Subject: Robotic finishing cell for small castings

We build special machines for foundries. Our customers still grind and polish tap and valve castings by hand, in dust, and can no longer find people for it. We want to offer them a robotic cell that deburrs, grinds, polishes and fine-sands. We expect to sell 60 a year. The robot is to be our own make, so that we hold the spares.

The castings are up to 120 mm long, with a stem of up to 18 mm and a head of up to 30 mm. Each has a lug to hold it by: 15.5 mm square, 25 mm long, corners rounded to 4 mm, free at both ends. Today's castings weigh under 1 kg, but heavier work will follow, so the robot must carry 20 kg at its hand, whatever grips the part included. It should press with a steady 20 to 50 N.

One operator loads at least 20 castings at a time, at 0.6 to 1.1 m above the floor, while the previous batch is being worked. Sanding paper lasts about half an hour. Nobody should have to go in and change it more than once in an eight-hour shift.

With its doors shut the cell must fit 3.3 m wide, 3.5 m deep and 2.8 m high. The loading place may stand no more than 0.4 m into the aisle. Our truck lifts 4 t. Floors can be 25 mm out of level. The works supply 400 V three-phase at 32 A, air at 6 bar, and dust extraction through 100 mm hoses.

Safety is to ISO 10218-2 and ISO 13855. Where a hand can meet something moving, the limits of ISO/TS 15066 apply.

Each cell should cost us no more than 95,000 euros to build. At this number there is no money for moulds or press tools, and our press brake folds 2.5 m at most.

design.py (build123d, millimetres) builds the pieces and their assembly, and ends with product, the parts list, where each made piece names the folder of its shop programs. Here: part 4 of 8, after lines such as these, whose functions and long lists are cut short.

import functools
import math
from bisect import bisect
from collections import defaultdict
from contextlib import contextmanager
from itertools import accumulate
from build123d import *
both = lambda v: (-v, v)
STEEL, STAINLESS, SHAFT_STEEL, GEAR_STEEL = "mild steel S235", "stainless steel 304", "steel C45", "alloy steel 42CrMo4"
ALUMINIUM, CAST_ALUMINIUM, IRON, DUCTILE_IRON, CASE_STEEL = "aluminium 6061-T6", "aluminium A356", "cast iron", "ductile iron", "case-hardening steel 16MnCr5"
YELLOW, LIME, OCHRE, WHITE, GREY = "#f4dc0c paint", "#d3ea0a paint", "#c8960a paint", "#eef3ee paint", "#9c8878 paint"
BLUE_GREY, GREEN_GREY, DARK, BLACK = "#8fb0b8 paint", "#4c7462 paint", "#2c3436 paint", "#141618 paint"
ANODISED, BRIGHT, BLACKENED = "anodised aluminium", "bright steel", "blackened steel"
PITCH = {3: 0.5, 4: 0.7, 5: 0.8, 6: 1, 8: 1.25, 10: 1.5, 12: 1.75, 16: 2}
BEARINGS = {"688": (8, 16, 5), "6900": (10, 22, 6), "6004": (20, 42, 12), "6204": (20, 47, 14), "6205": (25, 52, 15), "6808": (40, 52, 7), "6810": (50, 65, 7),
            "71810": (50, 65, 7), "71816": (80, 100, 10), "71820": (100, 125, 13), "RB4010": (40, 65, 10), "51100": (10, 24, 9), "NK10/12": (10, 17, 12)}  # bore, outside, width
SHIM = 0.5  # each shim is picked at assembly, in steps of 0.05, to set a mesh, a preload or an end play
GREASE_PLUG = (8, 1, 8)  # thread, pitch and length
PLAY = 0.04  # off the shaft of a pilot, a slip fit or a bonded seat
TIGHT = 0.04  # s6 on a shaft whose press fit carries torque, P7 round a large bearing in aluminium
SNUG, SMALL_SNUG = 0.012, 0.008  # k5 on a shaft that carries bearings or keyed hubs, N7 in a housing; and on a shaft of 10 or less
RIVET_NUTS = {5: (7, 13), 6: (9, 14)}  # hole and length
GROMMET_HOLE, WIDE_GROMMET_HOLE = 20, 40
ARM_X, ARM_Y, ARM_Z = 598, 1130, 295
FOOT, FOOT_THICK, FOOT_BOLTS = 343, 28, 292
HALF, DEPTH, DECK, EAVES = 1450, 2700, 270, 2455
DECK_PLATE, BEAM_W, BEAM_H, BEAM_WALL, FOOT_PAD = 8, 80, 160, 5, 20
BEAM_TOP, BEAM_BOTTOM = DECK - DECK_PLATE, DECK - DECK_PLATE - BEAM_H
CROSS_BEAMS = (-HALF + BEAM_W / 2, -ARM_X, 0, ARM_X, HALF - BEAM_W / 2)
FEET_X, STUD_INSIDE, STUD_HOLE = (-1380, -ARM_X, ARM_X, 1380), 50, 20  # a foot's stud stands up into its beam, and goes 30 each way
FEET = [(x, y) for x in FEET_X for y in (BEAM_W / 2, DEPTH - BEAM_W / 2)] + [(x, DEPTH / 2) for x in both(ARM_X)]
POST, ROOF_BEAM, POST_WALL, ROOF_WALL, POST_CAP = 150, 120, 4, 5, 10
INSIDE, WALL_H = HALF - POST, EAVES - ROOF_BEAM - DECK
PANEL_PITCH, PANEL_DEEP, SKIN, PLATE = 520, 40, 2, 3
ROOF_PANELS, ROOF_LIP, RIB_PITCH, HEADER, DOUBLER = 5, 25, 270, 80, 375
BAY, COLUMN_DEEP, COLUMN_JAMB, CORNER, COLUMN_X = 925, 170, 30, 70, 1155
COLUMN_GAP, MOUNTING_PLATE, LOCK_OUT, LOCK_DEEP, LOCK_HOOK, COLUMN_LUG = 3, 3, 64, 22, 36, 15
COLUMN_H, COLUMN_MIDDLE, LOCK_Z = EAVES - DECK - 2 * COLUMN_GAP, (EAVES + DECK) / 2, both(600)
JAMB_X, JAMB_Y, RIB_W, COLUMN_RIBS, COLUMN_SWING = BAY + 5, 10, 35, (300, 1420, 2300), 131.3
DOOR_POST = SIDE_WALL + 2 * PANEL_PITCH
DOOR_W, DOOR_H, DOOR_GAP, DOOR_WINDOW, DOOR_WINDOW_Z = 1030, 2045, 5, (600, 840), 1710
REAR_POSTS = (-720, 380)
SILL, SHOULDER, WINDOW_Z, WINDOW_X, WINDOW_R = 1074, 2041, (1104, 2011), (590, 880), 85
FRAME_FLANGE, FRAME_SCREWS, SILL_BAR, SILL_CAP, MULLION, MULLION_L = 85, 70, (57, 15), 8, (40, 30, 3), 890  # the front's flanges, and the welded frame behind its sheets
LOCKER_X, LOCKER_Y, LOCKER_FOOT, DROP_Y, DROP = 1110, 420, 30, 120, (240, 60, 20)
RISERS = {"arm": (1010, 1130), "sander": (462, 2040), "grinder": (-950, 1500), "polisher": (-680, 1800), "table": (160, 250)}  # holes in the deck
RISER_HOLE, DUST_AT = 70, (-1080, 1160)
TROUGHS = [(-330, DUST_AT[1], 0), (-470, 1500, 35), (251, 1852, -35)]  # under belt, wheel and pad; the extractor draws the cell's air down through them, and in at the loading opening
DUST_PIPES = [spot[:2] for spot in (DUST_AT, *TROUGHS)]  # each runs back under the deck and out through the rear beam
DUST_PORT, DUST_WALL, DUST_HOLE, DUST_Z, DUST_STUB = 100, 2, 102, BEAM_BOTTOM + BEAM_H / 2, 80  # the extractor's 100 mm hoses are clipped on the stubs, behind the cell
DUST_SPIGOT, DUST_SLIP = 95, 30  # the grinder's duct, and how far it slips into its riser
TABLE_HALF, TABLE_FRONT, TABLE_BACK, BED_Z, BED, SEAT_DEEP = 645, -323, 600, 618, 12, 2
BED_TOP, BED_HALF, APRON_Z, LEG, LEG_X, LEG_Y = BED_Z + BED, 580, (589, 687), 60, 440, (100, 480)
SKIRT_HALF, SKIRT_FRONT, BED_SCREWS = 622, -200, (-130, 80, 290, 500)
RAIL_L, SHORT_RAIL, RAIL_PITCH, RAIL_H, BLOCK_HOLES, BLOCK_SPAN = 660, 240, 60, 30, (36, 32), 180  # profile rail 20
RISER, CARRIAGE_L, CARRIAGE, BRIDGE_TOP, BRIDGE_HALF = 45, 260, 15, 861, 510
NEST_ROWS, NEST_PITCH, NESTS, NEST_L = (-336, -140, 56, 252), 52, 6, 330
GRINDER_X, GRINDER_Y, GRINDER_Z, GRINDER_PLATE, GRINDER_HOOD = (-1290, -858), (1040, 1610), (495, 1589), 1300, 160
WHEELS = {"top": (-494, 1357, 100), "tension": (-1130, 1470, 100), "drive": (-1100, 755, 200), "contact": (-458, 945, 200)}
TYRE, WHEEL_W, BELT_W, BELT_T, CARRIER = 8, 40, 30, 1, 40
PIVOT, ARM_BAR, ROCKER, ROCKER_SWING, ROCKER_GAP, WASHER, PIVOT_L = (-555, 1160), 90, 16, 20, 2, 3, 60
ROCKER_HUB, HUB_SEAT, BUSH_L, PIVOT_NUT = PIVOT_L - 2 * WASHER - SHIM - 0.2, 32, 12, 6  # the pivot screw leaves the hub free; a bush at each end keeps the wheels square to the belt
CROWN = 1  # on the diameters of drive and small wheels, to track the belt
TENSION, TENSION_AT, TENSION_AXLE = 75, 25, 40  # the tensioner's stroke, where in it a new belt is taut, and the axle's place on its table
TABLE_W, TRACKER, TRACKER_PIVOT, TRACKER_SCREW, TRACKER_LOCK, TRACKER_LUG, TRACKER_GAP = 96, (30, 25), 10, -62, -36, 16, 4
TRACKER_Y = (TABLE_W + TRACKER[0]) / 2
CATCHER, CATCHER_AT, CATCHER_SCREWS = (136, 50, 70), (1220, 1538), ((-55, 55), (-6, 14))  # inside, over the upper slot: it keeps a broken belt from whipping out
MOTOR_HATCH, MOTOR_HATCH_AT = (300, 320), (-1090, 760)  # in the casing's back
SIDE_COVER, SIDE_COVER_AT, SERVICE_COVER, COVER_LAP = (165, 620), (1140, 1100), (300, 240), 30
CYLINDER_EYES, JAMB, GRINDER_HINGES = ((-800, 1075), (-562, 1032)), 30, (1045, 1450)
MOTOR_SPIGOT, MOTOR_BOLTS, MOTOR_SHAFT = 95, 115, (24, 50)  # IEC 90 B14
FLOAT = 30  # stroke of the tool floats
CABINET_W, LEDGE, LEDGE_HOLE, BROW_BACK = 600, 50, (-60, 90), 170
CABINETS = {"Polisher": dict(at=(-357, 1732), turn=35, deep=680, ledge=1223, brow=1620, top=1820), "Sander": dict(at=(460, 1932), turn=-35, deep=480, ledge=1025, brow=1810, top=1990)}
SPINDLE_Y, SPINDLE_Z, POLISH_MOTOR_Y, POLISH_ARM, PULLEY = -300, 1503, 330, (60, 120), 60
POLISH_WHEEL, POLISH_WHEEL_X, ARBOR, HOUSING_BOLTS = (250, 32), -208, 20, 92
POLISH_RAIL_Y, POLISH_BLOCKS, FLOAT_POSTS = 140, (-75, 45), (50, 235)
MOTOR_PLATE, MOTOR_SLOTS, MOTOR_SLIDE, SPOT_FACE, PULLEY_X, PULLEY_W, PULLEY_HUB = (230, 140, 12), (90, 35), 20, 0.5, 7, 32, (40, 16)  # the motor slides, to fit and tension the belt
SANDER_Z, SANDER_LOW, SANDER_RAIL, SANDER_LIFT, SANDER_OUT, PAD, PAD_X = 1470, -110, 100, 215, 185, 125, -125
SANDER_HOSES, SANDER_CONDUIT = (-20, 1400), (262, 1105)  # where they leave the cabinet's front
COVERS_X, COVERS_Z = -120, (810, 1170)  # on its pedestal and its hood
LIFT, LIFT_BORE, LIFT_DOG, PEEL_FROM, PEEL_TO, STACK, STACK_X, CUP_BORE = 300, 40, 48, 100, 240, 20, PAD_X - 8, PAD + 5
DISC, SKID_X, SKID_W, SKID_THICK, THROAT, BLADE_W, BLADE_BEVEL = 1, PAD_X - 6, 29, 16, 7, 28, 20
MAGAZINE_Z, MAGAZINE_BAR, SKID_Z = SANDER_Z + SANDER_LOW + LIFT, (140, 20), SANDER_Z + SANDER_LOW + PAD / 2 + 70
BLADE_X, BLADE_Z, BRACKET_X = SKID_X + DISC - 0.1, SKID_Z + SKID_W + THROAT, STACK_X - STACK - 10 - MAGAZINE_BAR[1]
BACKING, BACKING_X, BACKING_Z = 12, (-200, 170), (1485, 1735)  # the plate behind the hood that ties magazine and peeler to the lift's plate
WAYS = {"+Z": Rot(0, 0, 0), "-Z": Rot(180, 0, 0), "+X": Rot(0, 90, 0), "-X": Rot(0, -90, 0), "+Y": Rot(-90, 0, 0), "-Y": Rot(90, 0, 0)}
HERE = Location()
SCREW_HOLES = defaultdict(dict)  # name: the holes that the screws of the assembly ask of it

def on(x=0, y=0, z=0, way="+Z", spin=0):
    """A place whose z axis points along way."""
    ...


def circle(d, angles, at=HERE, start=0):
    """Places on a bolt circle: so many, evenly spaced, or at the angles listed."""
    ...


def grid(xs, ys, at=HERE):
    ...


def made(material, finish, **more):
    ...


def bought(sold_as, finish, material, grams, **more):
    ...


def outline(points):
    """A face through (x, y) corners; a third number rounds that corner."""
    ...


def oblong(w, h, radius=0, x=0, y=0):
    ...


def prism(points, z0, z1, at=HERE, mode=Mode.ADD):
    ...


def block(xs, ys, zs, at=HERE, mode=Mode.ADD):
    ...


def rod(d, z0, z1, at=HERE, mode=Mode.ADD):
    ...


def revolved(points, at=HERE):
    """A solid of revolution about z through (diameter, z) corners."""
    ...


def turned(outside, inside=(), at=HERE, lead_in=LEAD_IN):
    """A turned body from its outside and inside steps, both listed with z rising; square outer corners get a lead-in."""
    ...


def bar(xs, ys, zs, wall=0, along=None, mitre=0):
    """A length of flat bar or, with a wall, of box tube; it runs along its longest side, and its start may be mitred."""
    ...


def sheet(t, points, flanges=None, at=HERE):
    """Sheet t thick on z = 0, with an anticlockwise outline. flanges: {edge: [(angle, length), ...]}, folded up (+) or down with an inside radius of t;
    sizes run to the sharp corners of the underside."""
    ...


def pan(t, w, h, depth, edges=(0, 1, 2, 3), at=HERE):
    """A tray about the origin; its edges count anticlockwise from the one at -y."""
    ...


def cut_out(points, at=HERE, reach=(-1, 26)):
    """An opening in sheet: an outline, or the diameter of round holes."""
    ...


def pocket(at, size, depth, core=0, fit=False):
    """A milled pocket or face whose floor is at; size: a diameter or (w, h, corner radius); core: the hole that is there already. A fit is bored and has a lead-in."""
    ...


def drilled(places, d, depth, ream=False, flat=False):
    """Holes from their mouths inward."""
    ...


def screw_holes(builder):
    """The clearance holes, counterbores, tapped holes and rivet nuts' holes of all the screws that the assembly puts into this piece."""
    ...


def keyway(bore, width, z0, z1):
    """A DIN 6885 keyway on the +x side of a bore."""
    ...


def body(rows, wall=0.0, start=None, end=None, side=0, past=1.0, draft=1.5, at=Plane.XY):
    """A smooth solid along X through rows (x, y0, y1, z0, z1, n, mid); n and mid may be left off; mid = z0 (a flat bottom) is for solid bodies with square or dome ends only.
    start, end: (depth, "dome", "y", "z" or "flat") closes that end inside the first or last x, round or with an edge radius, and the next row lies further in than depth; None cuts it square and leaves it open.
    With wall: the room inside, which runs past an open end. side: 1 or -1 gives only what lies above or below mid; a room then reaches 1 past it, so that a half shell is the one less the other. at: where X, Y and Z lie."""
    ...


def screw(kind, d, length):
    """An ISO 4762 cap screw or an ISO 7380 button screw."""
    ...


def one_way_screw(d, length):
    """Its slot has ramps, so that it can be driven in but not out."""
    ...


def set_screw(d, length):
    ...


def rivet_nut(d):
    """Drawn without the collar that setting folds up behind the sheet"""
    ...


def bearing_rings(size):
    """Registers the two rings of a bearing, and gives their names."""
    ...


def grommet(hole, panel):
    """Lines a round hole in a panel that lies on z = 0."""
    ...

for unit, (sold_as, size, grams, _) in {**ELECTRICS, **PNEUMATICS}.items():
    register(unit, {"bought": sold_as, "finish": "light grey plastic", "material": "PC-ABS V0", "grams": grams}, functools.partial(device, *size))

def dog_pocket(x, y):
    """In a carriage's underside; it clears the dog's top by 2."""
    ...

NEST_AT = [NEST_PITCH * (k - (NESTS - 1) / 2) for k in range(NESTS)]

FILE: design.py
@made("acetal (POM)", "#d8dcd4 plastic")
def make_head_nest():
    with BuildPart() as part:
        bar(both(17), both(NEST_L / 2), (0, 32))
        for y in NEST_AT:
            pocket(Pos(0, y, 20), (60, 32, 8), 12)
            pocket(Pos(0, y, 12), 24, 8)
        screw_holes(part)
    return part.part


# ---------------------------------------------------------------- what the tools share

INDUCTION_UNIT = "IEC induction motor 90L B14, 2.2 kW, 2850 rpm, 400 V 4.6 A"


@bought(INDUCTION_UNIT, "#506470 paint", "aluminium", 11500)
def make_induction_motor():
    with BuildPart() as part:
        turned([(MOTOR_SPIGOT - PLAY, -3, 0), (140, 0, 22), (150, 22, 205), (172, 205, 262), (150, 275)], [(25.1, -3, 40), (80.6, 40, 180), (0, 180), (0, 275)])
        add([Rot(0, 0, angle) * Solid.make_box(14, 4, 165, Plane((71, -2, 34))) for angle in range(0, 360, 20)])  # fins
        block(both(45), (70, 122), (60, 150))  # terminal box
        screw_holes(part)
    return part.part


@bought(INDUCTION_UNIT, BRIGHT, "steel", 4500)
def make_induction_rotor():
    d, length = MOTOR_SHAFT
    with BuildPart() as part:
        turned([(d + SNUG, -length, 0), (25, 0, 40.1), (80, 40.1, 179.9)])
        block((0, d / 2 + 3), both(4), (5 - length, -8))  # its key
    return part.part


SLIDE_UNIT = f"air cylinder slide table 25 x {FLOAT}, low friction, 295 N at 6 bar, with a position sensor"
TENSION_UNIT = f"air cylinder slide table 25 x {TENSION}, 295 N at 6 bar, with a check valve that keeps the belt taut while it runs down"


def slide_body(stroke):
    with BuildPart() as part:
        block(both(80 + stroke / 2), both(30), (0, 24))
        block(both(50 + stroke / 2), both(12.05), (16, 24), mode=Mode.SUBTRACT)
        block(both(50 + stroke / 2), both(18.05), (7, 16), mode=Mode.SUBTRACT)
        screw_holes(part)
    return part.part


def slide_top():
    with BuildPart() as part:
        block(both(55), both(TABLE_W / 2), (24.05, CARRIER))
        block(both(50), both(12), (15, 25))
        block(both(50), both(18), (7.05, 15.95))
        screw_holes(part)
    return part.part


@bought(SLIDE_UNIT, BLACK, "aluminium", 800)
def make_slide_body():
    return slide_body(FLOAT)


@bought(SLIDE_UNIT, BLACK, "steel", 650)
def make_slide_table():
    return slide_top()


@bought(TENSION_UNIT, BLACK, "aluminium", 1000)
def make_tension_body():
    return slide_body(TENSION)


@bought(TENSION_UNIT, BLACK, "steel", 650)
def make_tension_table():
    return slide_top()


def cover_opening(size, at):
    """The opening behind a cover of this size."""
    cut_out(oblong(*(side - 2 * COVER_LAP for side in size), 10), at, (-1, 4))


def plain_cover(size):
    with BuildPart() as part:
        sheet(SKIN, oblong(*size, 6))
        screw_holes(part)
    return part.part


def half_pedestal(wide, deep, height, opening=None):
    with BuildPart() as part:
        pan(SKIN, wide, height, deep / 2, (1, 3), Pos(0, height / 2))
        if opening:
            cover_opening(SERVICE_COVER, opening)
            screw_holes(part)
    return part.part


@made(STEEL, "zinc steel")
def make_trough():
    with BuildPart() as part:
        pan(SKIN, 340, 260, 70)
        cut_out(DUST_SPIGOT, reach=(-1, 3))
        screw_holes(part)
    return part.part


def belt_round(circles, thick, z0, z1):
    """A closed belt on wheels (x, y, diameter) that are listed anticlockwise."""
    def loop(extra):
        runs = []
        for (ax, ay, ad), (bx, by, bd) in zip(circles, circles[1:] + circles[:1]):
            runs.append(math.atan2(by - ay, bx - ax) - math.acos((ad - bd) / 2 / math.hypot(bx - ax, by - ay)))
        spot = lambda wheel, angle: (wheel[0] + (wheel[2] / 2 + extra) * math.cos(angle), wheel[1] + (wheel[2] / 2 + extra) * math.sin(angle), z0)
        edges = []
        for wheel, following, before, after in zip(circles, circles[1:] + circles[:1], runs[-1:] + runs, runs):
            edges += [Edge.make_three_point_arc(spot(wheel, before), spot(wheel, before + (after - before) % math.tau / 2), spot(wheel, after)), Edge.make_line(spot(wheel, after), spot(following, after))]
        return Wire(edges)

    with BuildPart() as part:
        extrude(Face(loop(thick), [loop(0)]), z1 - z0, (0, 0, 1))
    return part.part


# ---------------------------------------------------------------- belt grinder; its mechanism has x across, y up and z toward the viewer

GRINDER_W, GRINDER_DEEP, GRINDER_H = (b - a for a, b in (GRINDER_X, GRINDER_Y, GRINDER_Z))
LID_LIP = 26
BELT_Z = CARRIER + 5 + WHEEL_W / 2


@made(STEEL, DARK)
def make_grinder_plinth():
    return half_pedestal(GRINDER_W - 10, GRINDER_DEEP - 10, GRINDER_Z[0] - DECK - PLATE)


@made(STEEL, DARK)
def make_grinder_shelf():
    with BuildPart() as part:
        sheet(PLATE, oblong(GRINDER_W, GRINDER_DEEP - 6, 4))
        for d, (x, y) in ((DUST_SPIGOT - 2 * DUST_WALL, DUST_AT), (WIDE_GROMMET_HOLE, RISERS["grinder"])):
            cut_out(d, Pos(x - sum(GRINDER_X) / 2, y - sum(GRINDER_Y) / 2))
    return part.part


@made(STEEL, GREEN_GREY)
def make_grinder_lid():
    with BuildPart() as part:
        pan(PLATE, GRINDER_W - 2 * SKIN, GRINDER_DEEP - 10, LID_LIP, (1, 3))
        screw_holes(part)
    return part.part


@made(STEEL, LIME)
def make_grinder_side():
    """Its x runs forward from the back, its y up and its z into the casing."""
    belt = GRINDER_Y[1] - GRINDER_PLATE + BELT_Z
    with BuildPart() as part:
        sheet(SKIN, oblong(GRINDER_DEEP - SKIN, GRINDER_H, 0, (GRINDER_DEEP - SKIN) / 2, GRINDER_H / 2), {3: [(90, GRINDER_W / 2)]})
        for z in (1474, 722):  # the belt's slots, open to the door
            cut_out(oblong(54, 84, 4, belt, z - GRINDER_Z[0]), reach=(-1, 3))
            cut_out(oblong(GRINDER_DEEP - belt, 8, 0, (GRINDER_DEEP + belt) / 2, z - GRINDER_Z[0] - 34), reach=(-1, 3))
        cut_out(oblong(66, ARM_BAR + 4, 2, belt - BELT_Z + 30, PIVOT[1] - GRINDER_Z[0]), reach=(-1, 3))
        cut_out(GROMMET_HOLE, Pos(belt - BELT_Z + 40, CYLINDER_EYES[0][1] - 30 - GRINDER_Z[0]), (-1, 3))  # the float's hose and lead
        cover_opening(SIDE_COVER, Pos(GRINDER_Y[1] - SIDE_COVER_AT[0], SIDE_COVER_AT[1] - GRINDER_Z[0]))
        cut_out(oblong(*MOTOR_HATCH, 10), on(0, MOTOR_HATCH_AT[1] - GRINDER_Z[0], GRINDER_X[1] - MOTOR_HATCH_AT[0], "+X"), (-1, 3))
        screw_holes(part)
    return part.part


@made(STEEL, LIME)
def make_grinder_wall():
    with BuildPart() as part:
        sheet(SKIN, oblong(GRINDER_DEEP, GRINDER_H, 0, GRINDER_DEEP / 2, GRINDER_H / 2), {1: [(90, GRINDER_W / 2)], 3: [(90, JAMB)]})
        back = lambda x, z: on(GRINDER_DEEP, z - GRINDER_Z[0], x - GRINDER_X[0], "-X")
        cut_out(oblong(*MOTOR_HATCH, 10), back(*MOTOR_HATCH_AT), (-1, 3))
        for k in range(8):  # the motor's warm air leaves here
            cut_out(oblong(150, 8, 3), back(GRINDER_X[0] + GRINDER_W / 4, GRINDER_Z[1] - 100 - 20 * k), (-1, 3))
        screw_holes(part)
    return part.part


@made(STEEL, LIME)
def make_motor_hatch():
    """The belt motor draws its air through it, and comes out behind it."""
    with BuildPart() as part:
        sheet(SKIN, oblong(*(side + 2 * COVER_LAP for side in MOTOR_HATCH), 6))
        for k in range(-5, 6):
            cut_out(oblong(180, 8, 3, 0, 16 * k))
        screw_holes(part)
    return part.part


@made(STEEL, LIME)
def make_side_cover():
    return plain_cover(SIDE_COVER)


@bought("weld-on toggle latch 65, with red grip", "#a05838 paint", "mild steel S235", 60)
def make_toggle_latch():
    """Drawn closed, as one piece"""
    with BuildPart() as part:
        prism(oblong(22, 44, 3, 0, -10), 0, 8)
        prism([(-32, 6), (0, 6), (32, 18, 2), (32, 23, 2), (-32, 14, 3)], -8, 8, Plane(origin=(0, 0, 0), x_dir=(0, 1, 0), z_dir=(1, 0, 0)).location)
    return part.part


@made(STEEL, LIME)
def make_grinder_door():
    wide = GRINDER_W - JAMB - DOOR_GAP
    with BuildPart() as part:
        sheet(SKIN, [(0, 2, 4), (wide, 2, 4), (wide, GRINDER_H - 2, 4), (0, GRINDER_H - 2, 50)])
        screw_holes(part)
    return part.part


@bought("T-handle 60, brass bush M6, with a magnetic catch of 40 N", "black plastic", "PA6", 40)
def make_door_knob():
    with BuildPart() as part:
        rod(26, 0, 24)
        prism(oblong(16, 60, 7), 22, 36)
        screw_holes(part)
    return part.part


HOOD_CHAMFER = 105


@made(STEEL, GREEN_GREY)
def make_grinder_hood():
    with BuildPart() as part:
        sheet(SKIN, oblong(GRINDER_W - HOOD_CHAMFER, GRINDER_DEEP - 14, 0, (GRINDER_W - HOOD_CHAMFER) / 2, 0),
              {1: [(45, HOOD_CHAMFER * math.sqrt(2)), (45, GRINDER_HOOD - HOOD_CHAMFER - PLATE)], 3: [(90, GRINDER_HOOD - PLATE)]})
    return part.part


@made(STEEL, GREEN_GREY)
def make_grinder_hood_end():
    high = GRINDER_HOOD - PLATE
    with BuildPart() as part:
        sheet(SKIN, [(0, 0), (GRINDER_W, 0), (GRINDER_W, high - HOOD_CHAMFER, 4), (GRINDER_W - HOOD_CHAMFER, high, 4), (0, high, 4)])
    return part.part


@made(STEEL, DARK)
def make_grinder_plate():
    with BuildPart() as part:
        sheet(12, oblong(GRINDER_W - 2 * SKIN, GRINDER_H - LID_LIP, 6, sum(GRINDER_X) / 2 - PIVOT[0], (sum(GRINDER_Z) - LID_LIP) / 2 - PIVOT[1]), at=Pos(0, 0, -12))
        cut_out(GROMMET_HOLE, Pos(*from_pivot(GRINDER_X[1] - 60, 1000), -12))  # hoses
        cut_out(MOTOR_SPIGOT + 0.3, Pos(WHEELS["drive"][0] - PIVOT[0], WHEELS["drive"][1] - PIVOT[1], -12))
        screw_holes(part)
    return part.part


@made(STEEL, BLACK)
def make_grinder_arm():
    with BuildPart() as part:
        bar((-520, 37), both(ARM_BAR / 2), (0, 60))
        pocket(on(0, 0, CARRIER + ROCKER_GAP, "-Z"), (130, ARM_BAR + 40, 12), CARRIER + ROCKER_GAP)  # room for the rocker
        pocket(on(z=60 - PIVOT_NUT), 30, PIVOT_NUT)
        screw_holes(part)
    return part.part


def from_pivot(x, y, *more):
    return (x - PIVOT[0], y - PIVOT[1], *more)


@made(STEEL, BLACK)
def make_rocker():
    with BuildPart() as part:
        sheet(ROCKER, [from_pivot(*p) for p in ((-580, 1000, 40), (-500, 905, 30), (-420, 915, 30), (-420, 985, 20), (-505, 1035, 30), (-522, 1160), (-522, 1285, 20), (-455, 1330, 20),
                                                (-465, 1395, 25), (-530, 1390, 30), (-596, 1310, 50), (-592, 1160))])
        cut_out([from_pivot(*p) for p in ((-577, 1195, 8), (-537, 1195, 8), (-537, 1292, 8), (-520, 1318, 6), (-545, 1345, 6), (-580, 1304, 20))])
        cut_out([from_pivot(*p) for p in ((-569, 1058, 8), (-524, 1058, 8), (-534, 1125, 8), (-574, 1125, 8))])
        pocket(on(z=ROCKER + 0.5, way="-Z"), HUB_SEAT, ROCKER + 0.5, fit=True)
        screw_holes(part)
    return part.part


HUB_FRONT = CARRIER + ROCKER_GAP - WASHER


@made(SHAFT_STEEL, BLACKENED)
def make_rocker_hub():
    back = HUB_FRONT - ROCKER_HUB
    with BuildPart() as part:
        turned([(HUB_SEAT + 8, back, CARRIER - ROCKER), (HUB_SEAT + TIGHT, CARRIER - ROCKER, HUB_FRONT)], [(20 - TIGHT, back, HUB_FRONT)])
    return part.part


@bought(f"sintered bronze bush 16 x 20 x {BUSH_L}", "bronze", "sintered bronze", 10)
def make_rocker_bush():
    with BuildPart() as part:
        turned([(20, 0, BUSH_L)], [(16, 0, BUSH_L)])
    return part.part


@bought(f"bronze thrust washer 16 x 30 x {WASHER}", "bronze", "sintered bronze", 10)
def make_thrust_washer():
    with BuildPart() as part:
        turned([(30, 0, WASHER)], [(16.2, 0, WASHER)], lead_in=0)
    return part.part


def shoulder_screw(d, length, thread, deep):
    with BuildPart() as part:
        turned([(thread, -deep, 0), (d - 0.05, 0, length), (1.5 * d, length, length + 0.7 * d)])
        with BuildSketch(Plane.XY.offset(length + 0.7 * d)):
            RegularPolygon(d / 4, 6, major_radius=False)
        extrude(amount=-0.4 * d, mode=Mode.SUBTRACT)
    return part.part


@bought(f"shoulder screw ISO 7379 16 x {PIVOT_L}, M12", BRIGHT, "alloy steel", 140, threads=[{"male": True, "d": 12, "pitch": 1.75, "from": [0, 0, 0], "to": [0, 0, -18]}])
def make_pivot_screw():
    return shoulder_screw(16, PIVOT_L, 12, 18)


@bought("shoulder screw ISO 7379 8 x 25, M6", BRIGHT, "alloy steel", 16, threads=[{"male": True, "d": 6, "pitch": 1, "from": [0, 0, 0], "to": [0, 0, -11]}])
def make_eye_screw():
    return shoulder_screw(8, 25, 6, 11)


@bought(f"shoulder screw ISO 7379 10 x {TRACKER[0]}, M8", BRIGHT, "alloy steel", 30, threads=[{"male": True, "d": 8, "pitch": 1.25, "from": [0, 0, 0], "to": [0, 0, -13]}])
def make_tracker_screw():
    return shoulder_screw(10, TRACKER[0] + 0.05, 8, 13)


TRACKER_AXIS = on(TRACKER_PIVOT, TABLE_W / 2, CARRIER - 8, "+Y")


@made(STEEL, "zinc steel")
def make_tracker_lever():
    wide, thick = TRACKER
    with BuildPart() as part:
        bar((TRACKER_SCREW - 13, TENSION_AXLE + 20), (TABLE_W / 2, TABLE_W / 2 + wide), (CARRIER - thick, CARRIER))
        drilled(TRACKER_AXIS * Pos(0, 0, wide), 10, wide, ream=True)
        screw_holes(part)
    return part.part


@made(STEEL, "zinc steel")
def make_tracker_lug():
    """Reaches from the tension table over the lever's tail."""
    with BuildPart() as part:
        bar((TRACKER_SCREW - 13, TRACKER_LOCK + 11), (10, TABLE_W / 2 + TRACKER[0]), (CARRIER, CARRIER + TRACKER_LUG))
        pocket(on((TRACKER_SCREW + TRACKER_LOCK) / 2, TRACKER_Y + 5, CARRIER + TRACKER_GAP, "-Z"), (80, TRACKER[0] + 14, 8), TRACKER_GAP)
        screw_holes(part)
    return part.part


@made(STEEL, "zinc steel")
def make_belt_catcher():
    wide, high, reach = CATCHER
    with BuildPart() as part:
        sheet(4, oblong(wide, high), {0: [(90, reach)]})
        screw_holes(part)
    return part.part


@made(STEEL, BLACK)
def make_cylinder_lug():
    with BuildPart() as part:
        bar(both(15), (-16, PIVOT[1] - ARM_BAR / 2 - CYLINDER_EYES[0][1]), (CARRIER - ROCKER, CARRIER))
        screw_holes(part)
    return part.part


CYLINDER_L = math.dist(*CYLINDER_EYES)
ROUND_UNIT = f"round air cylinder 25 x {ROCKER_SWING}, low friction, with pivot eye and rod end, 295 N at 6 bar, with a position sensor"


@bought(ROUND_UNIT, "stainless steel", "stainless steel", 260)
def make_round_barrel():
    with BuildPart() as part:
        turned([(31, 30, 52), (27, 52, 130), (31, 130, 152), (22, 152, 172)], [(0, 30), (0, 90), (24, 90), (24, 100 + ROCKER_SWING), (10.1, 100 + ROCKER_SWING), (10.1, 172)], on(0, 0, 17, "+X"))
        prism([(-10, -10, 9), (31, -10), (31, 10), (-10, 10, 9)], 0.1, 24.9)
        rod(8, 0, 25, mode=Mode.SUBTRACT)
    return part.part


@bought(ROUND_UNIT, "stainless steel", "stainless steel", 110)
def make_round_rod():
    piston = 90 + ROCKER_SWING - 4
    with BuildPart() as part:
        turned([(23.9, piston, piston + 10), (10, piston + 10, CYLINDER_L - 34), (15, CYLINDER_L - 34, CYLINDER_L - 8)], at=on(0, 0, 17, "+X"))
        rod(22, 0.1, 24.9, Pos(CYLINDER_L, 0))
        rod(8, 0, 25, Pos(CYLINDER_L, 0), Mode.SUBTRACT)
    return part.part


AXLE_L = WHEEL_W + 3.2  # the cap bears on the axle, and leaves the bearings their play


@made(SHAFT_STEEL, BLACKENED)
def make_wheel_axle():
    with BuildPart() as part:
        turned([(26, 0, 7), (20 + SNUG, 7, AXLE_L)])
        screw_holes(part)
    return part.part


@made(SHAFT_STEEL, BLACKENED)
def make_axle_cap():
    with BuildPart() as part:
        turned([(26, 0, 5)])
        screw_holes(part)
    return part.part


def idler_wheel(d):
    _, seat, width = BEARINGS["6004"]
    with BuildPart() as part:
        turned([(d - 2 * TYRE, 0, WHEEL_W)], [(seat - SNUG, 0, width + 2), (35, width + 2, WHEEL_W - width - 2), (seat - SNUG, WHEEL_W - width - 2, WHEEL_W)])
        if d > 150:
            for place in circle(d / 2 + 14, 6, Pos(0, 0, 12)):
                pocket(place, 46, WHEEL_W - 12)  # leaves spokes
    return part.part


@made(ALUMINIUM, ANODISED)
def make_small_wheel():
    return idler_wheel(WHEELS["top"][2])


@made(ALUMINIUM, ANODISED)
def make_contact_wheel():
    return idler_wheel(WHEELS["contact"][2])


def crowned(d, z0, z1):
    return [(d - CROWN, z0), (d, z0 + 12, z1 - 12), (d - CROWN, z1)]


def tyre(d, face):
    with BuildPart() as part:
        turned(face, [(d - 2 * TYRE + 0.1, 0, WHEEL_W)])  # bonded to its wheel
    return part.part


@bought("contact wheel tyre 100 x 40, crowned, 60 Shore A", "black rubber", "rubber NBR", 110)
def make_small_tyre():
    d = WHEELS["top"][2]
    return tyre(d, crowned(d, 0, WHEEL_W))


@bought("contact wheel tyre 200 x 40, 60 Shore A", "black rubber", "rubber NBR", 230)
def make_contact_tyre():
    d = WHEELS["contact"][2]
    return tyre(d, [(d, 0, WHEEL_W)])


@made(ALUMINIUM, ANODISED)
def make_drive_wheel():
    d, back, front = WHEELS["drive"][2], CARRIER + 5, CARRIER + 5 + WHEEL_W
    with BuildPart() as part:
        turned([(56, 2, back), *crowned(d, back, front)], [(MOTOR_SHAFT[0], 2, back + 14), (d - 24, back + 14, front)])
        keyway(MOTOR_SHAFT[0], 8, 2, back + 14)
        screw_holes(part)
    return part.part


@bought("abrasive belt 30 x 2920, ceramic grain P80", "#e8e4d8 plastic", "fabric", 110, flexible=True)
def make_abrasive_belt():
    return belt_round([from_pivot(*wheel) for wheel in WHEELS.values()], BELT_T, BELT_Z - BELT_W / 2, BELT_Z + BELT_W / 2)


# ---------------------------------------------------------------- the two cabinets

def cabinet_profile(c):
    """From the front's foot over the top to the back's foot: (back, up)."""
    return [(0, c["ledge"]), (0, c["brow"]), (BROW_BACK, c["top"]), (c["deep"] - 80, c["top"]), (c["deep"], c["top"] - 80), (c["deep"], c["ledge"])]


def cabinet_pedestal(c, opening=None):
    return half_pedestal(CABINET_W - 40, c["deep"] - 30, c["ledge"] - PLATE - DECK, opening)


def cabinet_ledge(c):
    with BuildPart() as part:
        pan(PLATE, CABINET_W - 2 * PLATE, c["deep"], LEDGE)
        cut_out(WIDE_GROMMET_HOLE, Pos(LEDGE_HOLE[0], c["deep"] / 2 - LEDGE_HOLE[1]), (-1, 4))
        screw_holes(part)
    return part.part


def cabinet_hood(c):
    """Folded down from its top; built with y back, and z down from the top."""
    rise, length = c["top"] - c["brow"], c["deep"] - 80 - BROW_BACK
    lean = math.degrees(math.atan2(rise, BROW_BACK))
    sheet(PLATE, oblong(CABINET_W - 2 * PLATE, length, 0, 0, BROW_BACK + length / 2),
          {0: [(lean, math.hypot(rise, BROW_BACK)), (90 - lean, c["brow"] - c["ledge"])], 2: [(45, 80 * math.sqrt(2)), (45, c["top"] - 80 - c["ledge"])]})


def cabinet_side(c):
    points = [(y, z - c["ledge"], 5) for y, z in cabinet_profile(c)[::-1]]
    points[0], points[-1] = (c["deep"], -LEDGE, 5), (0, -LEDGE, 5)
    sheet(PLATE, points)


POLISHER, SANDER = CABINETS["Polisher"], CABINETS["Sander"]


@made(STEEL, "#4c7880 paint")
def make_polisher_pedestal():
    return cabinet_pedestal(POLISHER)


@made(STEEL, "#4c7880 paint")
def make_sander_pedestal():
    return cabinet_pedestal(SANDER, Pos(-COVERS_X, COVERS_Z[0] - DECK))


@made(STEEL, BLUE_GREY)
def make_service_cover():
    return plain_cover(SERVICE_COVER)


@made(STEEL, BLUE_GREY)
def make_polisher_ledge():
    return cabinet_ledge(POLISHER)


@made(STEEL, BLUE_GREY)
def make_sander_ledge():
    return cabinet_ledge(SANDER)


@made(STEEL, BLUE_GREY)
def make_polisher_hood():
    with BuildPart() as part:
        cabinet_hood(POLISHER)
        top = POLISHER["top"] - SPINDLE_Z - POLISH_ARM[1] / 2 - 4
        cut_out(oblong(POLISH_ARM[0] + 8, 2 * (POLISHER["top"] - top), 3, -POLISH_ARM[0] / 2, POLISHER["top"]), on(y=PLATE, way="-Y"), (-1, PLATE + 1))  # passes over the arm
        screw_holes(part)
    return part.part


@made(STEEL, BLUE_GREY)
def make_hood_filler():
    with BuildPart() as part:
        sheet(SKIN, oblong(120, SPINDLE_Z - POLISH_ARM[1] / 2 - 4 - POLISHER["ledge"], 3))
        screw_holes(part)
    return part.part

@made(STEEL, BLUE_GREY)
def make_sander_hood():
    with BuildPart() as part:
        cabinet_hood(SANDER)
        cut_out(WIDE_GROMMET_HOLE, on(-SANDER_HOSES[0], 0, SANDER["top"] - SANDER_HOSES[1], "+Y"), (-1, 4))
        cut_out(WIDE_GROMMET_HOLE, on(-SANDER_CONDUIT[0], 0, SANDER["top"] - SANDER_CONDUIT[1], "+Y"), (-1, 4))
        cover_opening(SERVICE_COVER, on(-COVERS_X, 0, SANDER["top"] - COVERS_Z[1], "+Y"))
        screw_holes(part)
    return part.part


@made(STEEL, GREEN_GREY)
def make_polisher_side():
    with BuildPart() as part:
        cabinet_side(POLISHER)
        screw_holes(part)
    return part.part


@made(STEEL, GREEN_GREY)
def make_polisher_hatch_side():
    with BuildPart() as part:
        cabinet_side(POLISHER)
        cut_out(oblong(420, 290, 20, POLISH_MOTOR_Y, SPINDLE_Z - POLISHER["ledge"]))
        screw_holes(part)
    return part.part


@made(STEEL, "#84ac40 paint")
def make_sander_side():
    with BuildPart() as part:
        cabinet_side(SANDER)
        cut_out(oblong(280, 600, 20, 230, 480))
        screw_holes(part)
    return part.part


@made(STEEL, LIME)
def make_sander_hatch():
    with BuildPart() as part:
        sheet(SKIN, oblong(340, 680, 20))
        screw_holes(part)
    return part.part


@made(STEEL, LIME)
def make_polisher_hatch():
    with BuildPart() as part:
        sheet(SKIN, [(-270, -175, 10), (290, -175, 10), (290, 100, 20), (190, 195, 20), (-270, 195, 10)])
        cut_out(240)
        screw_holes(part)
    return part.part


DOME, DOME_FLARE, DOME_HOLE, DOME_SHEET = (270, 70, 30), 4, 20, 1.5  # across, high, edge radius


@made("steel DC01", LIME)
def make_motor_dome():
    (d, high, radius), t = DOME, DOME_SHEET
    with BuildPart() as part:
        with BuildSketch(Plane.XZ):
            add(outline([(DOME_HOLE / 2, 0), (d / 2, 0, radius), (d / 2 + DOME_FLARE, high), (d / 2 + DOME_FLARE - t, high), (d / 2 - t, t, radius - t), (DOME_HOLE / 2, t)]))
        revolve(axis=Axis.Z)
    return part.part


@bought("star knob 40, stud M6 x 16", "#c03818 plastic", "PA6", 30, threads=[{"male": True, "d": 6, "pitch": 1, "from": [0, 0, 0], "to": [0, 0, -16]}])
def make_star_knob():
    with BuildPart() as part:
        turned([(6, -16, 0), (18, 0, 14), (40, 18, 28)])
        rod(13, 12, 29, circle(44, 5), Mode.SUBTRACT)
    return part.part


# ---------------------------------------------------------------- polisher; x runs along the spindle, y back, and z up from the spindle

BED_HIGH = SPINDLE_Z - POLISH_ARM[1] / 2 - RAIL_H - POLISHER["ledge"]


@made(STEEL, DARK)
def make_float_bed():
    with BuildPart() as part:
        bar(both(30), both(SHORT_RAIL / 2 + 5), (0, BED_HIGH), 8)
        screw_holes(part)
    return part.part


@made(STEEL, DARK)
def make_float_post():
    """Carries the float's bed straight down to the base's beams."""
    with BuildPart() as part:
        bar(both(LEG / 2), both(LEG / 2), (0, POLISHER["ledge"] - PLATE - DECK), 4)
    return part.part


@made(STEEL, LIME)
def make_polisher_arm():
    w, h = POLISH_ARM
    with BuildPart() as part:
        bar((0, w), (SPINDLE_Y - 70, POLISH_MOTOR_Y + 130), both(h / 2), 5)
        pocket(on(5.5, POLISH_MOTOR_Y, 0, "-X"), (PULLEY + 6, PULLEY + 6 + MOTOR_SLIDE, 30), 5.5)
        for x, way in ((SPOT_FACE, "-X"), (w - SPOT_FACE, "+X")):  # the housings' seats
            pocket(on(x, SPINDLE_Y, 0, way), 112, SPOT_FACE)
            pocket(on(x, SPINDLE_Y, 0, way) * Pos(0, 0, -5), 66, 5, fit=True)
        screw_holes(part)
    return part.part


@made(STEEL, LIME)
def make_motor_plate():
    long, high, thick = MOTOR_PLATE
    with BuildPart() as part:
        sheet(thick, oblong(long, high, 8))
        cut_out(MOTOR_SPIGOT + 0.3)
        for place in grid(*map(both, MOTOR_SLOTS), Pos(0, 0, -0.5)):
            pocket(place, (MOTOR_SLIDE + 9, 9, 4.5), thick + 0.5)
        screw_holes(part)
    return part.part


@made(STEEL, LIME)
def make_jack_lug():
    with BuildPart() as part:
        bar((-15, 0), (-12, 0), both(20))
        screw_holes(part)
    return part.part


@bought("ribbed rubber tube plug 120 x 60, wall 5", "#d3ea0a plastic", "rubber EPDM", 45)
def make_tube_plug():
    w, h = POLISH_ARM
    with BuildPart() as part:
        prism(oblong(w, h, 10), 0, 4)
        prism(oblong(w - 10, h - 10, 5), -12, 0)
        for z in (-10, -5):
            prism(oblong(w - 8.6, h - 8.6, 5.7), z, z + 2)
        prism(oblong(w - 18, h - 18, 3), -12, 0, mode=Mode.SUBTRACT)
    return part.part


@made(STEEL, LIME)
def make_float_lug():
    with BuildPart() as part:
        bar((0, 45), (0, 10), (-150, 0))
        screw_holes(part)
    return part.part


COMPACT_UNIT = f"compact air cylinder 32 x {FLOAT}, low friction, 483 N at 6 bar, with a position sensor"


@bought(COMPACT_UNIT, ANODISED, "aluminium", 330)
def make_compact_barrel():
    with BuildPart() as part:
        prism(oblong(48, 66, 5), -FLOAT - 36, 0)
        add(revolved([(0, -FLOAT - 24), (32, -FLOAT - 24), (32, -12), (14.1, -12), (14.1, 0), (0, 0)]), mode=Mode.SUBTRACT)
        screw_holes(part)
    return part.part


@bought(COMPACT_UNIT, BRIGHT, "steel", 120)
def make_compact_rod():
    with BuildPart() as part:
        turned([(31.9, -24, -12), (14, -12, FLOAT + 7)])
        screw_holes(part)
    return part.part


@made(SHAFT_STEEL, BLACKENED)
def make_spindle():
    wheel, front, tail = POLISH_WHEEL_X - POLISH_WHEEL[1], SPOT_FACE - 90, POLISH_ARM[0] - SPOT_FACE + 24
    with BuildPart() as part:
        turned([(ARBOR - PLAY, wheel - 11, POLISH_WHEEL_X + 12), (25 + SNUG, POLISH_WHEEL_X + 12, front), (31, front, PULLEY_X), (MOTOR_SHAFT[0] - PLAY, PULLEY_X, tail), (20 + SNUG, tail, tail + 14)])
        pocket(on(8, 0, PULLEY_X + 18, "+X"), (28, 8, 4), 4.2)
        screw_holes(part)
    return part.part


@made(SHAFT_STEEL, BLACKENED)
def make_spindle_housing():
    with BuildPart() as part:
        turned([(66 - PLAY, -4, 0), (110, 0, 12), (72, 12), (64, 50, 112)], [(54, -4, 90), (52 - SNUG, 90, 105), (40, 105, 112)])
        screw_holes(part)
    return part.part


PRELOAD_ROOM = 1.1  # behind the tail bearing, which slides in its seat


@bought("disc spring for ball bearings 46.5 x 30.5 x 0.6, 1.5 high, 120 N at 1.1", BLACKENED, "spring steel", 4.5, flexible=True)
def make_preload_spring():
    with BuildPart() as part:
        add(revolved([(46.5, -1.5), (46.5, -0.9), (30.5, 0), (30.5, -0.6)]))
    return part.part


@made(ALUMINIUM, LIME)
def make_tail_housing():
    with BuildPart() as part:
        turned([(66 - PLAY, -4, 0), (110, 0, 12), (80, 12, 126), (72, 130)], [(49, -4, 24), (47 + PLAY / 2, 24, 38 + PRELOAD_ROOM), (28, 38 + PRELOAD_ROOM, 80), (0, 80), (0, 130)])
        screw_holes(part)
    return part.part


@made(SHAFT_STEEL, BLACKENED)
def make_wheel_flange():
    with BuildPart() as part:
        turned([(90, 0, 5), (44, 12)], [(70, 0, 1), (ARBOR, 1, 12)])
    return part.part


@bought(f"non-woven polishing wheel {POLISH_WHEEL[0]} x {POLISH_WHEEL[1]} x {ARBOR}", "#3c4844 plastic", "nylon fleece", 900)
def make_polishing_wheel():
    with BuildPart() as part:
        turned([(POLISH_WHEEL[0] - 8, 0), (POLISH_WHEEL[0], 4, POLISH_WHEEL[1] - 4), (POLISH_WHEEL[0] - 8, POLISH_WHEEL[1])], [(ARBOR, 0, POLISH_WHEEL[1])])
    return part.part


@bought("poly-V pulley 60, 8 PK, with hub, bore 24 with keyway, tapped M6", BLACKENED, "steel", 640)
def make_pulley():
    length = PULLEY_W + PULLEY_HUB[1]
    with BuildPart() as part:
        turned([(PULLEY, 0, PULLEY_W), (PULLEY_HUB[0], PULLEY_W, length)], [(MOTOR_SHAFT[0], 0, length)])
        keyway(MOTOR_SHAFT[0], 8, 0, length)
        screw_holes(part)
    return part.part


@bought("poly-V belt 8 PK 1450", "black rubber", "rubber EPDM", 190)
def make_spindle_belt():
    return belt_round([(0, SPINDLE_Y, PULLEY), (0, POLISH_MOTOR_Y, PULLEY)], 4, PULLEY_X + 2, PULLEY_X + PULLEY_W - 2)


# ---------------------------------------------------------------- sander; x runs across the cabinet's front, y up and z out of it

@made(ALUMINIUM, BLACK)
def make_sander_plate():
    with BuildPart() as part:
        bar((SANDER_RAIL - 40, SANDER_LIFT + 65), both(RAIL_L / 2 + 5), (0, CARRIAGE))
        screw_holes(part)
    return part.part


@made(ALUMINIUM, BLACK)
def make_sander_carriage():
    with BuildPart() as part:
        bar((SANDER_RAIL - 65, SANDER_LIFT + 30), both(CARRIAGE_L / 2), (0, CARRIAGE))
        dog_pocket(SANDER_LIFT, LIFT_DOG)
        screw_holes(part)
    return part.part


SANDER_UNIT = "sanding spindle motor, brushless, 400 V 0.75 kW, 6000 rpm, with foot"


@bought(SANDER_UNIT, BLACK, "aluminium", 2700)
def make_sander_motor():
    with BuildPart() as part:
        turned([(66, -190, -40), (70, -40, 60), (48, 76, 88)], [(0, -190), (0, -60), (30.2, -60), (30.2, 40), (15.1, 40), (15.1, 88)])
        block((-40, -26), both(20), (-188, -100))
        block((-40, -32), both(48), (-188, -100))
        screw_holes(part)
    return part.part


@bought(SANDER_UNIT, BRIGHT, "steel", 700)
def make_sander_rotor():
    with BuildPart() as part:
        turned([(30, -59.9, 39.9), (15, 39.9, 104)])
        screw_holes(part)
    return part.part


@bought(f"hook-and-loop backing pad {PAD}, stud M8", "#e8ece8 plastic", "PU", 130, threads=[{"male": True, "d": 8, "pitch": 1.25, "from": [0, 0, 0], "to": [0, 0, -12]}])
def make_sanding_pad():
    """Drawn without its disc, under which the peeler's edge runs"""
    with BuildPart() as part:
        turned([(8, -12, 0), (30, 0, 4), (PAD - 14, 9), (PAD, 18, -PAD_X - 104)])
    return part.part


@made(STEEL, "zinc steel")
def make_backing_plate():
    with BuildPart() as part:
        sheet(BACKING, oblong(*(b - a for a, b in (BACKING_X, BACKING_Z)), 10, sum(BACKING_X) / 2, sum(BACKING_Z) / 2))
        screw_holes(part)
    return part.part


@made(ALUMINIUM, ANODISED)
def make_magazine_bracket():
    high, thick = MAGAZINE_BAR
    with BuildPart() as part:
        bar((0, SANDER_OUT + high / 2), both(high / 2), (0, thick))
        screw_holes(part)
    return part.part


@made(ALUMINIUM, ANODISED)
def make_magazine_cup():
    with BuildPart() as part:
        turned([(CUP_BORE + 7, 0, 30)], [(0, 0), (0, 10), (CUP_BORE, 10), (CUP_BORE, 30)])
        screw_holes(part)
    return part.part


@bought("self-adhesive foam strip 20 x 3.5, 400 long", "#303030 plastic", "foam", 2)
def make_cup_liner():
    with BuildPart() as part:
        turned([(CUP_BORE - 0.1, 0, STACK)], [(CUP_BORE - 7, 0, STACK)])
    return part.part


@bought(f"stack of {STACK} fleece-backed sanding discs {PAD}, P240", "#d8d4c8 plastic", "card", 160)
def make_disc_stack():
    with BuildPart() as part:
        rod(PAD, 0, STACK)
    return part.part


BLADE_EDGE, PRONG = (SANDER_OUT - PAD / 2 - 5, SANDER_OUT + PAD / 2 + 5), 30  # the disc passes between two prongs
BLADE_SEAT = SKID_X - BLADE_X + PLATE + SHIM
BLADE_SCREWS = grid((BLADE_EDGE[0] - PRONG / 2, BLADE_EDGE[1] + PRONG / 2), [16])


@made(SHAFT_STEEL, BLACKENED)
def make_peeler_arm():
    """Its x runs out from the hood and its y up from the knife's edge; the disc slides on its face z = 0."""
    (near, far), low, high = BLADE_EDGE, -THROAT - SKID_W, BLADE_W - 4
    with BuildPart() as part:
        sheet(SKID_THICK, [(0, low), (far + PRONG, low, 10), (far + PRONG, high, 4), (far, high, 4), (far, -THROAT, 4), (near, -THROAT, 4), (near, high, 4), (0, high)])
        for x in (near - PRONG / 2, far + PRONG / 2):
            pocket(on(x, BLADE_W / 2 + 2, BLADE_SEAT, "-Z"), (PRONG + 14, BLADE_W + 14, 6), BLADE_SEAT)
        screw_holes(part)
    return part.part


@made(STAINLESS, "stainless steel")
def make_peeler():
    """Its folded back turns the old disc away from the magazine, so that it drops into the trough."""
    near, far = BLADE_EDGE
    with BuildPart() as part:
        sheet(PLATE, [(near - PRONG, 0), (far + PRONG, 0), (far + PRONG, BLADE_W + 4), (near - PRONG, BLADE_W + 4)], {2: [(45, 30), (45, 30)]})
        rise = 10 * math.tan(math.radians(BLADE_BEVEL))
        prism([(0, 0), (-rise, 10), (-rise, 0)], near - PRONG - 1, far + PRONG + 1, WAYS["+X"], Mode.SUBTRACT)  # the bevel
        screw_holes(part)
    return part.part


# ---------------------------------------------------------------- assembly

PLACES = defaultdict(list)  # piece: the places of its copies
COPIES = {}  # copy: its place and its body
ORDER = [[]]
STEPS = {}  # copy: the list of steps that it is put in, and its own
JOINS, JOINTS, COUPLES, DRIVES, STOPS, LOOPS, BENDS, CABLES = [], [], [], [], [], [], [], []


def rounded_off(vector):
    return [round(v, 5) + 0.0 for v in vector]


class Link:
    """A body of the product, with a frame in which its pieces are placed."""

    def __init__(self, name, frame=HERE):
        self.name, self.frame = name, frame

    def at(self, place):
        return Link(self.name, self.frame * place)

    def point(self, x=0, y=0, z=0):
        return rounded_off((self.frame * Pos(x, y, z)).position)

    def way(self, way):
        way = (WAYS[way] * Pos(0, 0, 1)).position if isinstance(way, str) else Vector(way).normalized()
        return rounded_off((self.frame * Pos(way)).position - self.frame.position)

    def copy(self, piece, at=HERE, **joins):
        """A copy of a piece; joins name what it is welded, pressed or glued to."""
        PLACES[piece].append(self.frame * at)
        name = f"{piece}-{len(PLACES[piece])}"
        COPIES[name] = (self.frame * at, self.name)
        for kind, others in joins.items():
            JOINS.extend([name, other, kind] for other in ([others] if isinstance(others, str) else others))
        return name

    def step(self, copies, way="+Z", travel=300, **more):
        """A step of the assembly: these copies come in from that side."""
        if isinstance(way, list):  # several straight moves, from its place outward
            more["path"] = [rounded_off(Vector(self.point(*move)) - Vector(self.point())) for move in way]
        elif way:
            more.update({"from": self.way(way), "travel": travel})
        ORDER[-1].append({"put": list(copies), **more})
        STEPS.update({copy: (ORDER[-1], ORDER[-1][-1]) for copy in copies})
        return copies

    def put(self, piece, at=HERE, way="+Z", travel=300, **joins):
        return self.step([self.copy(piece, at, **joins)], way, travel)[0]

    @contextmanager
    def aside(self, name, way="+Z", travel=500, **more):
        """What is put in here is built on the bench, and then comes in from that side."""
        ORDER.append([])
        yield
        steps = ORDER.pop()
        ORDER[-1].append({"group": name, "steps": steps})
        self.step([f"@{name}"], way, travel, **more)

    def tap(self, copy, at, d, depth, pitch=None):
        self.ask(copy, "tap", at, d, depth, pitch or PITCH[d])

    def ask(self, copy, kind, at, d, depth, more):
        local = COPIES[copy][0].inverse() * self.frame * at
        spot = tuple(round(v, 2) + 0.0 for v in local.position)
        holes = SCREW_HOLES[copy.rpartition("-")[0]]
        if (kind, spot) not in holes or holes[kind, spot][3] < depth:
            holes[kind, spot] = (kind, local, d, depth, more)

    def rivet_nuts(self, d, places, into):
        """Gives a thin wall its threads; the nuts are set as soon as that piece is in."""
        holder, (steps, own) = Link(COPIES[into][1], self.frame), STEPS[into]
        for at in places:
            self.ask(into, "nut", at, RIVET_NUTS[d][0], 6, 0)
        self.at(places[0]).step([holder.copy(rivet_nut(d), at, crimp=into) for at in places], travel=20)
        steps.insert(steps.index(own) + 1, ORDER[-1].pop())

    def bolt(self, d, length, places, through, into, grip, sunk=0, head="cap", clear=5, singly=False, way="+Z", nuts=False, **more):
        """Screws whose heads bear at places; they pass grip of the copies in through, and are tapped into another, or go into its rivet nuts."""
        holder, copies = Link(COPIES[into][1], self.frame), []
        if nuts:
            self.rivet_nuts(d, [at * Pos(0, 0, -grip) for at in places], into)
        for at in places:
            for copy in [through] if isinstance(through, str) else through:
                self.ask(copy, "clear", at, d, grip, sunk)
            if not nuts:
                self.tap(into, at * Pos(0, 0, -grip), d, length - grip)
            copies.append(holder.copy(one_way_screw(d, length) if head == "one-way" else screw(head, d, length), at))
        for some in [[copy] for copy in copies] if singly else [copies]:
            self.at(places[0]).step(some, way, length + sunk + clear, **more)

    def lock(self, hub, d, length, at):
        """A set screw through a hub, flush with its outside."""
        self.screw_in(set_screw(d, length), at, hub, d, length, clear=2)

    def line(self, panel, hole, thick, at):
        """A grommet in a hole of a panel whose underside is at."""
        self.at(at).put(grommet(hole, thick), travel=thick + 6, snap=panel)

    def screw_in(self, piece, at, into, d, depth, pitch=None, clear=10):
        """A bought piece with a threaded stub below its origin."""
        self.tap(into, at, d, depth, pitch)
        return self.at(at).put(piece, travel=depth + clear)

    def plug(self, places, into):
        """Screw plugs in the holes by which a gear room is filled with grease and drained."""
        for at in places:
            self.screw_in("Grease plug", at, into, GREASE_PLUG[0], GREASE_PLUG[2], GREASE_PLUG[1])

    def joint(self, name, body, at=HERE, span=None, kind="hinge", frame=None, **more):
        """A new body that turns about, or slides along, the z axis of at."""
        axis = self.at(at)
        JOINTS.append({"name": name, "type": kind, "on": self.name, "moves": body, "at": axis.point(), "axis": axis.way("+Z"), **({"range": list(span)} if span else {}), **more})
        return Link(body, self.frame * (at if frame is None else frame))

    def bearing(self, size, at, turning, seat=None, shaft=None, way="+Z"):
        """A bearing whose outer ring belongs to this body and whose inner ring to the turning one."""
        outer, inner = bearing_rings(size)
        rings = [self.copy(outer, at, press=seat or []), Link(turning.name, self.frame).copy(inner, at, press=shaft or [])]
        return self.step(rings, way)

    def via(self, x, y, z, way):
        return [self.name, self.point(x, y, z), self.way(way)]


def join(kind, copy, *others):
    JOINS.extend([copy, other, kind] for other in others)


def drive(joint, by, rated, peak, speed, **more):
    DRIVES.append({"joint": joint, "by": list(by), "rated": round(rated, 1), "peak": round(peak, 1), "speed": speed, **more})


def cable(d, finish, *through):
    CABLES.append({"d": d, "finish": finish, "through": list(through)})


cell = Link("cell")

# The base
front_beam, rear_beam = (cell.put(piece, Pos(0, y, BEAM_BOTTOM)) for piece, y in (("Long beam", BEAM_W / 2), ("Rear beam", DEPTH - BEAM_W / 2)))
cross_beams = {x: cell.put("Cross beam", Pos(x, DEPTH / 2, BEAM_BOTTOM), weld=[front_beam, rear_beam]) for x in CROSS_BEAMS}
for x, y in FEET:
    beam = cross_beams[x] if y == DEPTH / 2 else front_beam if y < DEPTH / 2 else rear_beam
    pad = cell.put("Foot pad", on(x, y, BEAM_BOTTOM, spin=90 * (y == DEPTH / 2)), "-Z", 30, weld=beam)
    cell.screw_in("Levelling foot", on(x, y, BEAM_BOTTOM - FOOT_PAD, "-Z"), pad, 16, STUD_INSIDE)
for y in both(FOOT_BOLTS / 2):
    for piece, ends in (("Inner bearer", CROSS_BEAMS[2:4]), ("Outer bearer", CROSS_BEAMS[3:5])):
        cell.put(piece, Pos(0, ARM_Y + y, BEAM_BOTTOM), weld=[cross_beams[x] for x in ends])
polisher_foot = on(*CABINETS["Polisher"]["at"], spin=CABINETS["Polisher"]["turn"])
float_posts = [polisher_foot * Pos(POLISH_ARM[0] / 2 - 2, y, DECK) for y in FLOAT_POSTS]
float_bearers = [cell.put("Float bearer", Pos(0, at.position.Y, BEAM_BOTTOM), weld=[cross_beams[x] for x in CROSS_BEAMS[1:3]]) for at in float_posts]
dust_risers = defaultdict(list)
for piece, (x, y) in zip(("Belt pipe", "Belt pipe", "Wheel pipe", "Pad pipe"), DUST_PIPES):
    pipe = cell.put(piece, on(x, y, DUST_Z, "+Y", -90), "+Y", DEPTH - y + DUST_PORT, weld=[rear_beam, *float_bearers * (CROSS_BEAMS[1] < x < 0)])
    dust_risers[1 if x > 0 else -1].append(cell.put("Dust riser", on(x, y, DUST_Z, spin=90), weld=pipe))
decks = {side: cell.put(name, Pos(side * HALF / 2, DEPTH / 2, BEAM_TOP), weld=[front_beam, rear_beam, cross_beams[side * ARM_X], *dust_risers[side]]) for side, name in ((-1, "Left deck"), (1, "Right deck"))}
join("weld", decks[1], *(f"{piece}-{k}" for piece in ("Inner bearer", "Outer bearer") for k in (1, 2)))
join("weld", decks[-1], *float_bearers)
arm_plate = cell.put("Arm plate", Pos(ARM_X, ARM_Y, DECK), weld=decks[1])

# The table's frame
bearers = []
for side in (-1, 1):
    legs = [cell.put("Table leg", Pos(side * LEG_X, y, DECK), weld=decks[side]) for y in LEG_Y]
    bearers.append(cell.put("Table bearer", Pos(side * LEG_X, 0, BED_Z), weld=legs))
table_posts, sill_caps = {}, {}
for side in (-1, 1):
    table_posts[side] = cell.put("Table post", on(side * (TABLE_HALF - LEG / 2 - 2), LEG / 2, DECK), weld=decks[side])
    sill_caps[side] = cell.put("Sill cap", on(side * (TABLE_HALF - LEG / 2 - 2), LEG / 2, SILL - SILL_CAP), weld=table_posts[side])
cell.put("Pedestal", on(0, SKIRT_FRONT, APRON_Z[0] - 1, "+Y"), "-Y", weld=front_beam)

# Posts, with the caps that the roof frame is screwed to, and the columns' frames
def capped_post(name, x, y, spin):
    post_copy = cell.put(name, Pos(x, y, DECK), weld=decks[1 if x > 0 else -1])
    top = on(x, y, DECK + WALL_H, spin=spin)
    return post_copy, cell.put("Post cap", top * Pos(0, 0, -POST_CAP), weld=post_copy), top


posts, jambs, mounting_plates, panels, column_lugs = {}, {}, {}, {}, defaultdict(list)
for side in (-1, 1):
    posts[side] = [capped_post(name, side * (HALF - POST / 2), y + POST / 2, 90) for name, y in (("Post", COLUMN_DEEP), ("Post", DOOR_POST), ("Corner post", DEPTH - POST))]
posts["rear"] = [capped_post("Post", x, DEPTH - PANEL_DEEP - POST / 2, 0) for x in REAR_POSTS]
for side in (-1, 1):
    jambs[side] = cell.put("Jamb", Pos(side * (JAMB_X + COLUMN_JAMB / 2), 0, COLUMN_MIDDLE) * Rot(0, 90 - 90 * side, 0), weld=decks[side])
    panels[side] = cell.at(on(side * (INSIDE + BAY) / 2, COLUMN_DEEP, 0, "-Y"))
    mounting_plates[side] = panels[side].put("Mounting plate", Pos(0, COLUMN_MIDDLE, -MOUNTING_PLATE), "+Y", 2300, weld=[jambs[side], decks[side]])
    for z in LOCK_Z:
        lug_at = cell.at(Plane((side * (HALF - LOCK_DEEP + 1 + COLUMN_LUG), COLUMN_DEEP, COLUMN_MIDDLE + z), x_dir=(0, -1, 0), z_dir=(-side, 0, 0)).location)
        column_lugs[side].append((lug_at, lug_at.put("Column lug", way="+X", travel=40, weld=posts[side][0][0])))
    cell.put("Post doubler", on(side * (HALF - POST / 2), DEPTH - POST, DECK + WALL_H - POST_CAP - DOUBLER / 2, "-Y"), "-Y", 40, weld=posts[side][2][0])
rear_corner = cell.at(on(HALF - POST / 2, DEPTH, 1500, "+Y", 180))
switch_pad = rear_corner.put("Switch pad", travel=40, weld=posts[1][2][0])
earth_stud = panels[1].at(Pos(130, 450))
earth_stud.put("Earth stud", travel=40, weld=mounting_plates[1])


def facing(x, y, z, outward):
    """A place on an upright face: its z points along outward and its y up."""
    return Plane((x, y, z), x_dir=Vector(0, 0, 1).cross(Vector(outward)), z_dir=outward).location


def pedestal(link, piece, deep, deck):
    """Two folded halves that meet along the sides; link stands in the middle of their foot."""
    first = link.put(piece, facing(0, -deep / 2, 0, (0, 1, 0)), weld=deck)
    return [first, link.put(piece, facing(0, deep / 2, 0, (0, -1, 0)), weld=[deck, first])]


def cover_on(link, piece, size, wall):
    """A cover on the face that link's frame lies in, with a screw and a rivet nut near each corner."""
    link.bolt(5, 16, grid(*(both(side / 2 - COVER_LAP / 2) for side in size), Pos(0, 0, SKIN)), link.put(piece, travel=30), wall, SKIN, head="button", nuts=True)


# The tools' stands
grinder_foot = cell.at(Pos(sum(GRINDER_X) / 2, sum(GRINDER_Y) / 2, DECK))
plinth = pedestal(grinder_foot, "Grinder plinth", GRINDER_DEEP - 10, decks[-1])
with cell.aside("grinder shelf"):
    grinder_floor = grinder_foot.put("Grinder shelf", Pos(0, 0, GRINDER_Z[0] - DECK - PLATE), weld=plinth)
    cell.put("Dust duct", Pos(*DUST_AT, DECK - DUST_SLIP), "-Z", 40, weld=grinder_floor)
grinder_wall = cell.put("Grinder wall", facing(GRINDER_X[0], GRINDER_Y[0], GRINDER_Z[0], (1, 0, 0)), weld=grinder_floor)
grinder_side = cell.put("Grinder side", facing(GRINDER_X[1], GRINDER_Y[1], GRINDER_Z[0], (-1, 0, 0)), weld=[grinder_floor, grinder_wall])
for x, y, turn in TROUGHS:
    under = cell.at(on(x, y, DECK, spin=turn))
    trough = under.put("Trough")  # bedded in mastic over its riser
    under.bolt(6, 16, grid([0], both(95), Pos(0, 0, SKIN)), trough, decks[1 if x > 0 else -1], SKIN, head="button")
under_float = [cell.put("Float post", at, weld=decks[-1]) for at in float_posts]
cabinets, pedestals, ledges = {}, {}, {}
for name, c in CABINETS.items():
    cabinets[name] = cell.at(on(*c["at"], spin=c["turn"]))
    pedestals[name] = pedestal(cabinets[name].at(Pos(0, c["deep"] / 2, DECK)), f"{name} pedestal", c["deep"] - 30, decks[1 if c["at"][0] > 0 else -1])
    ledges[name] = cabinets[name].put(f"{name} ledge", on(0, c["deep"] / 2, c["ledge"], "-Z"), weld=pedestals[name])
join("weld", ledges["Polisher"], *under_float)
float_bed = cabinets["Polisher"].put("Float bed", Pos(POLISH_ARM[0] / 2 - 2, POLISH_RAIL_Y, POLISHER["ledge"]), weld=ledges["Polisher"])

# When the weldment has been coated, its cable holes are lined
for x, y in RISERS.values():
    cell.line(decks[1 if x > 0 else -1], RISER_HOLE, DECK_PLATE, Pos(x, y, BEAM_TOP))
for side in (-1, 1):
    cell.put("Edge trim", Pos(side * LOCKER_X, DROP_Y, BEAM_TOP), travel=20, snap=decks[side])
cell.line(grinder_floor, WIDE_GROMMET_HOLE, PLATE, Pos(*RISERS["grinder"], GRINDER_Z[0] - PLATE))
cell.line(grinder_side, GROMMET_HOLE, SKIN, on(GRINDER_X[1] - SKIN, GRINDER_PLATE - 40, CYLINDER_EYES[0][1] - 30, "+X"))
for name, c in CABINETS.items():
    cabinets[name].line(ledges[name], WIDE_GROMMET_HOLE, PLATE, Pos(*LEDGE_HOLE, c["ledge"] - PLATE))
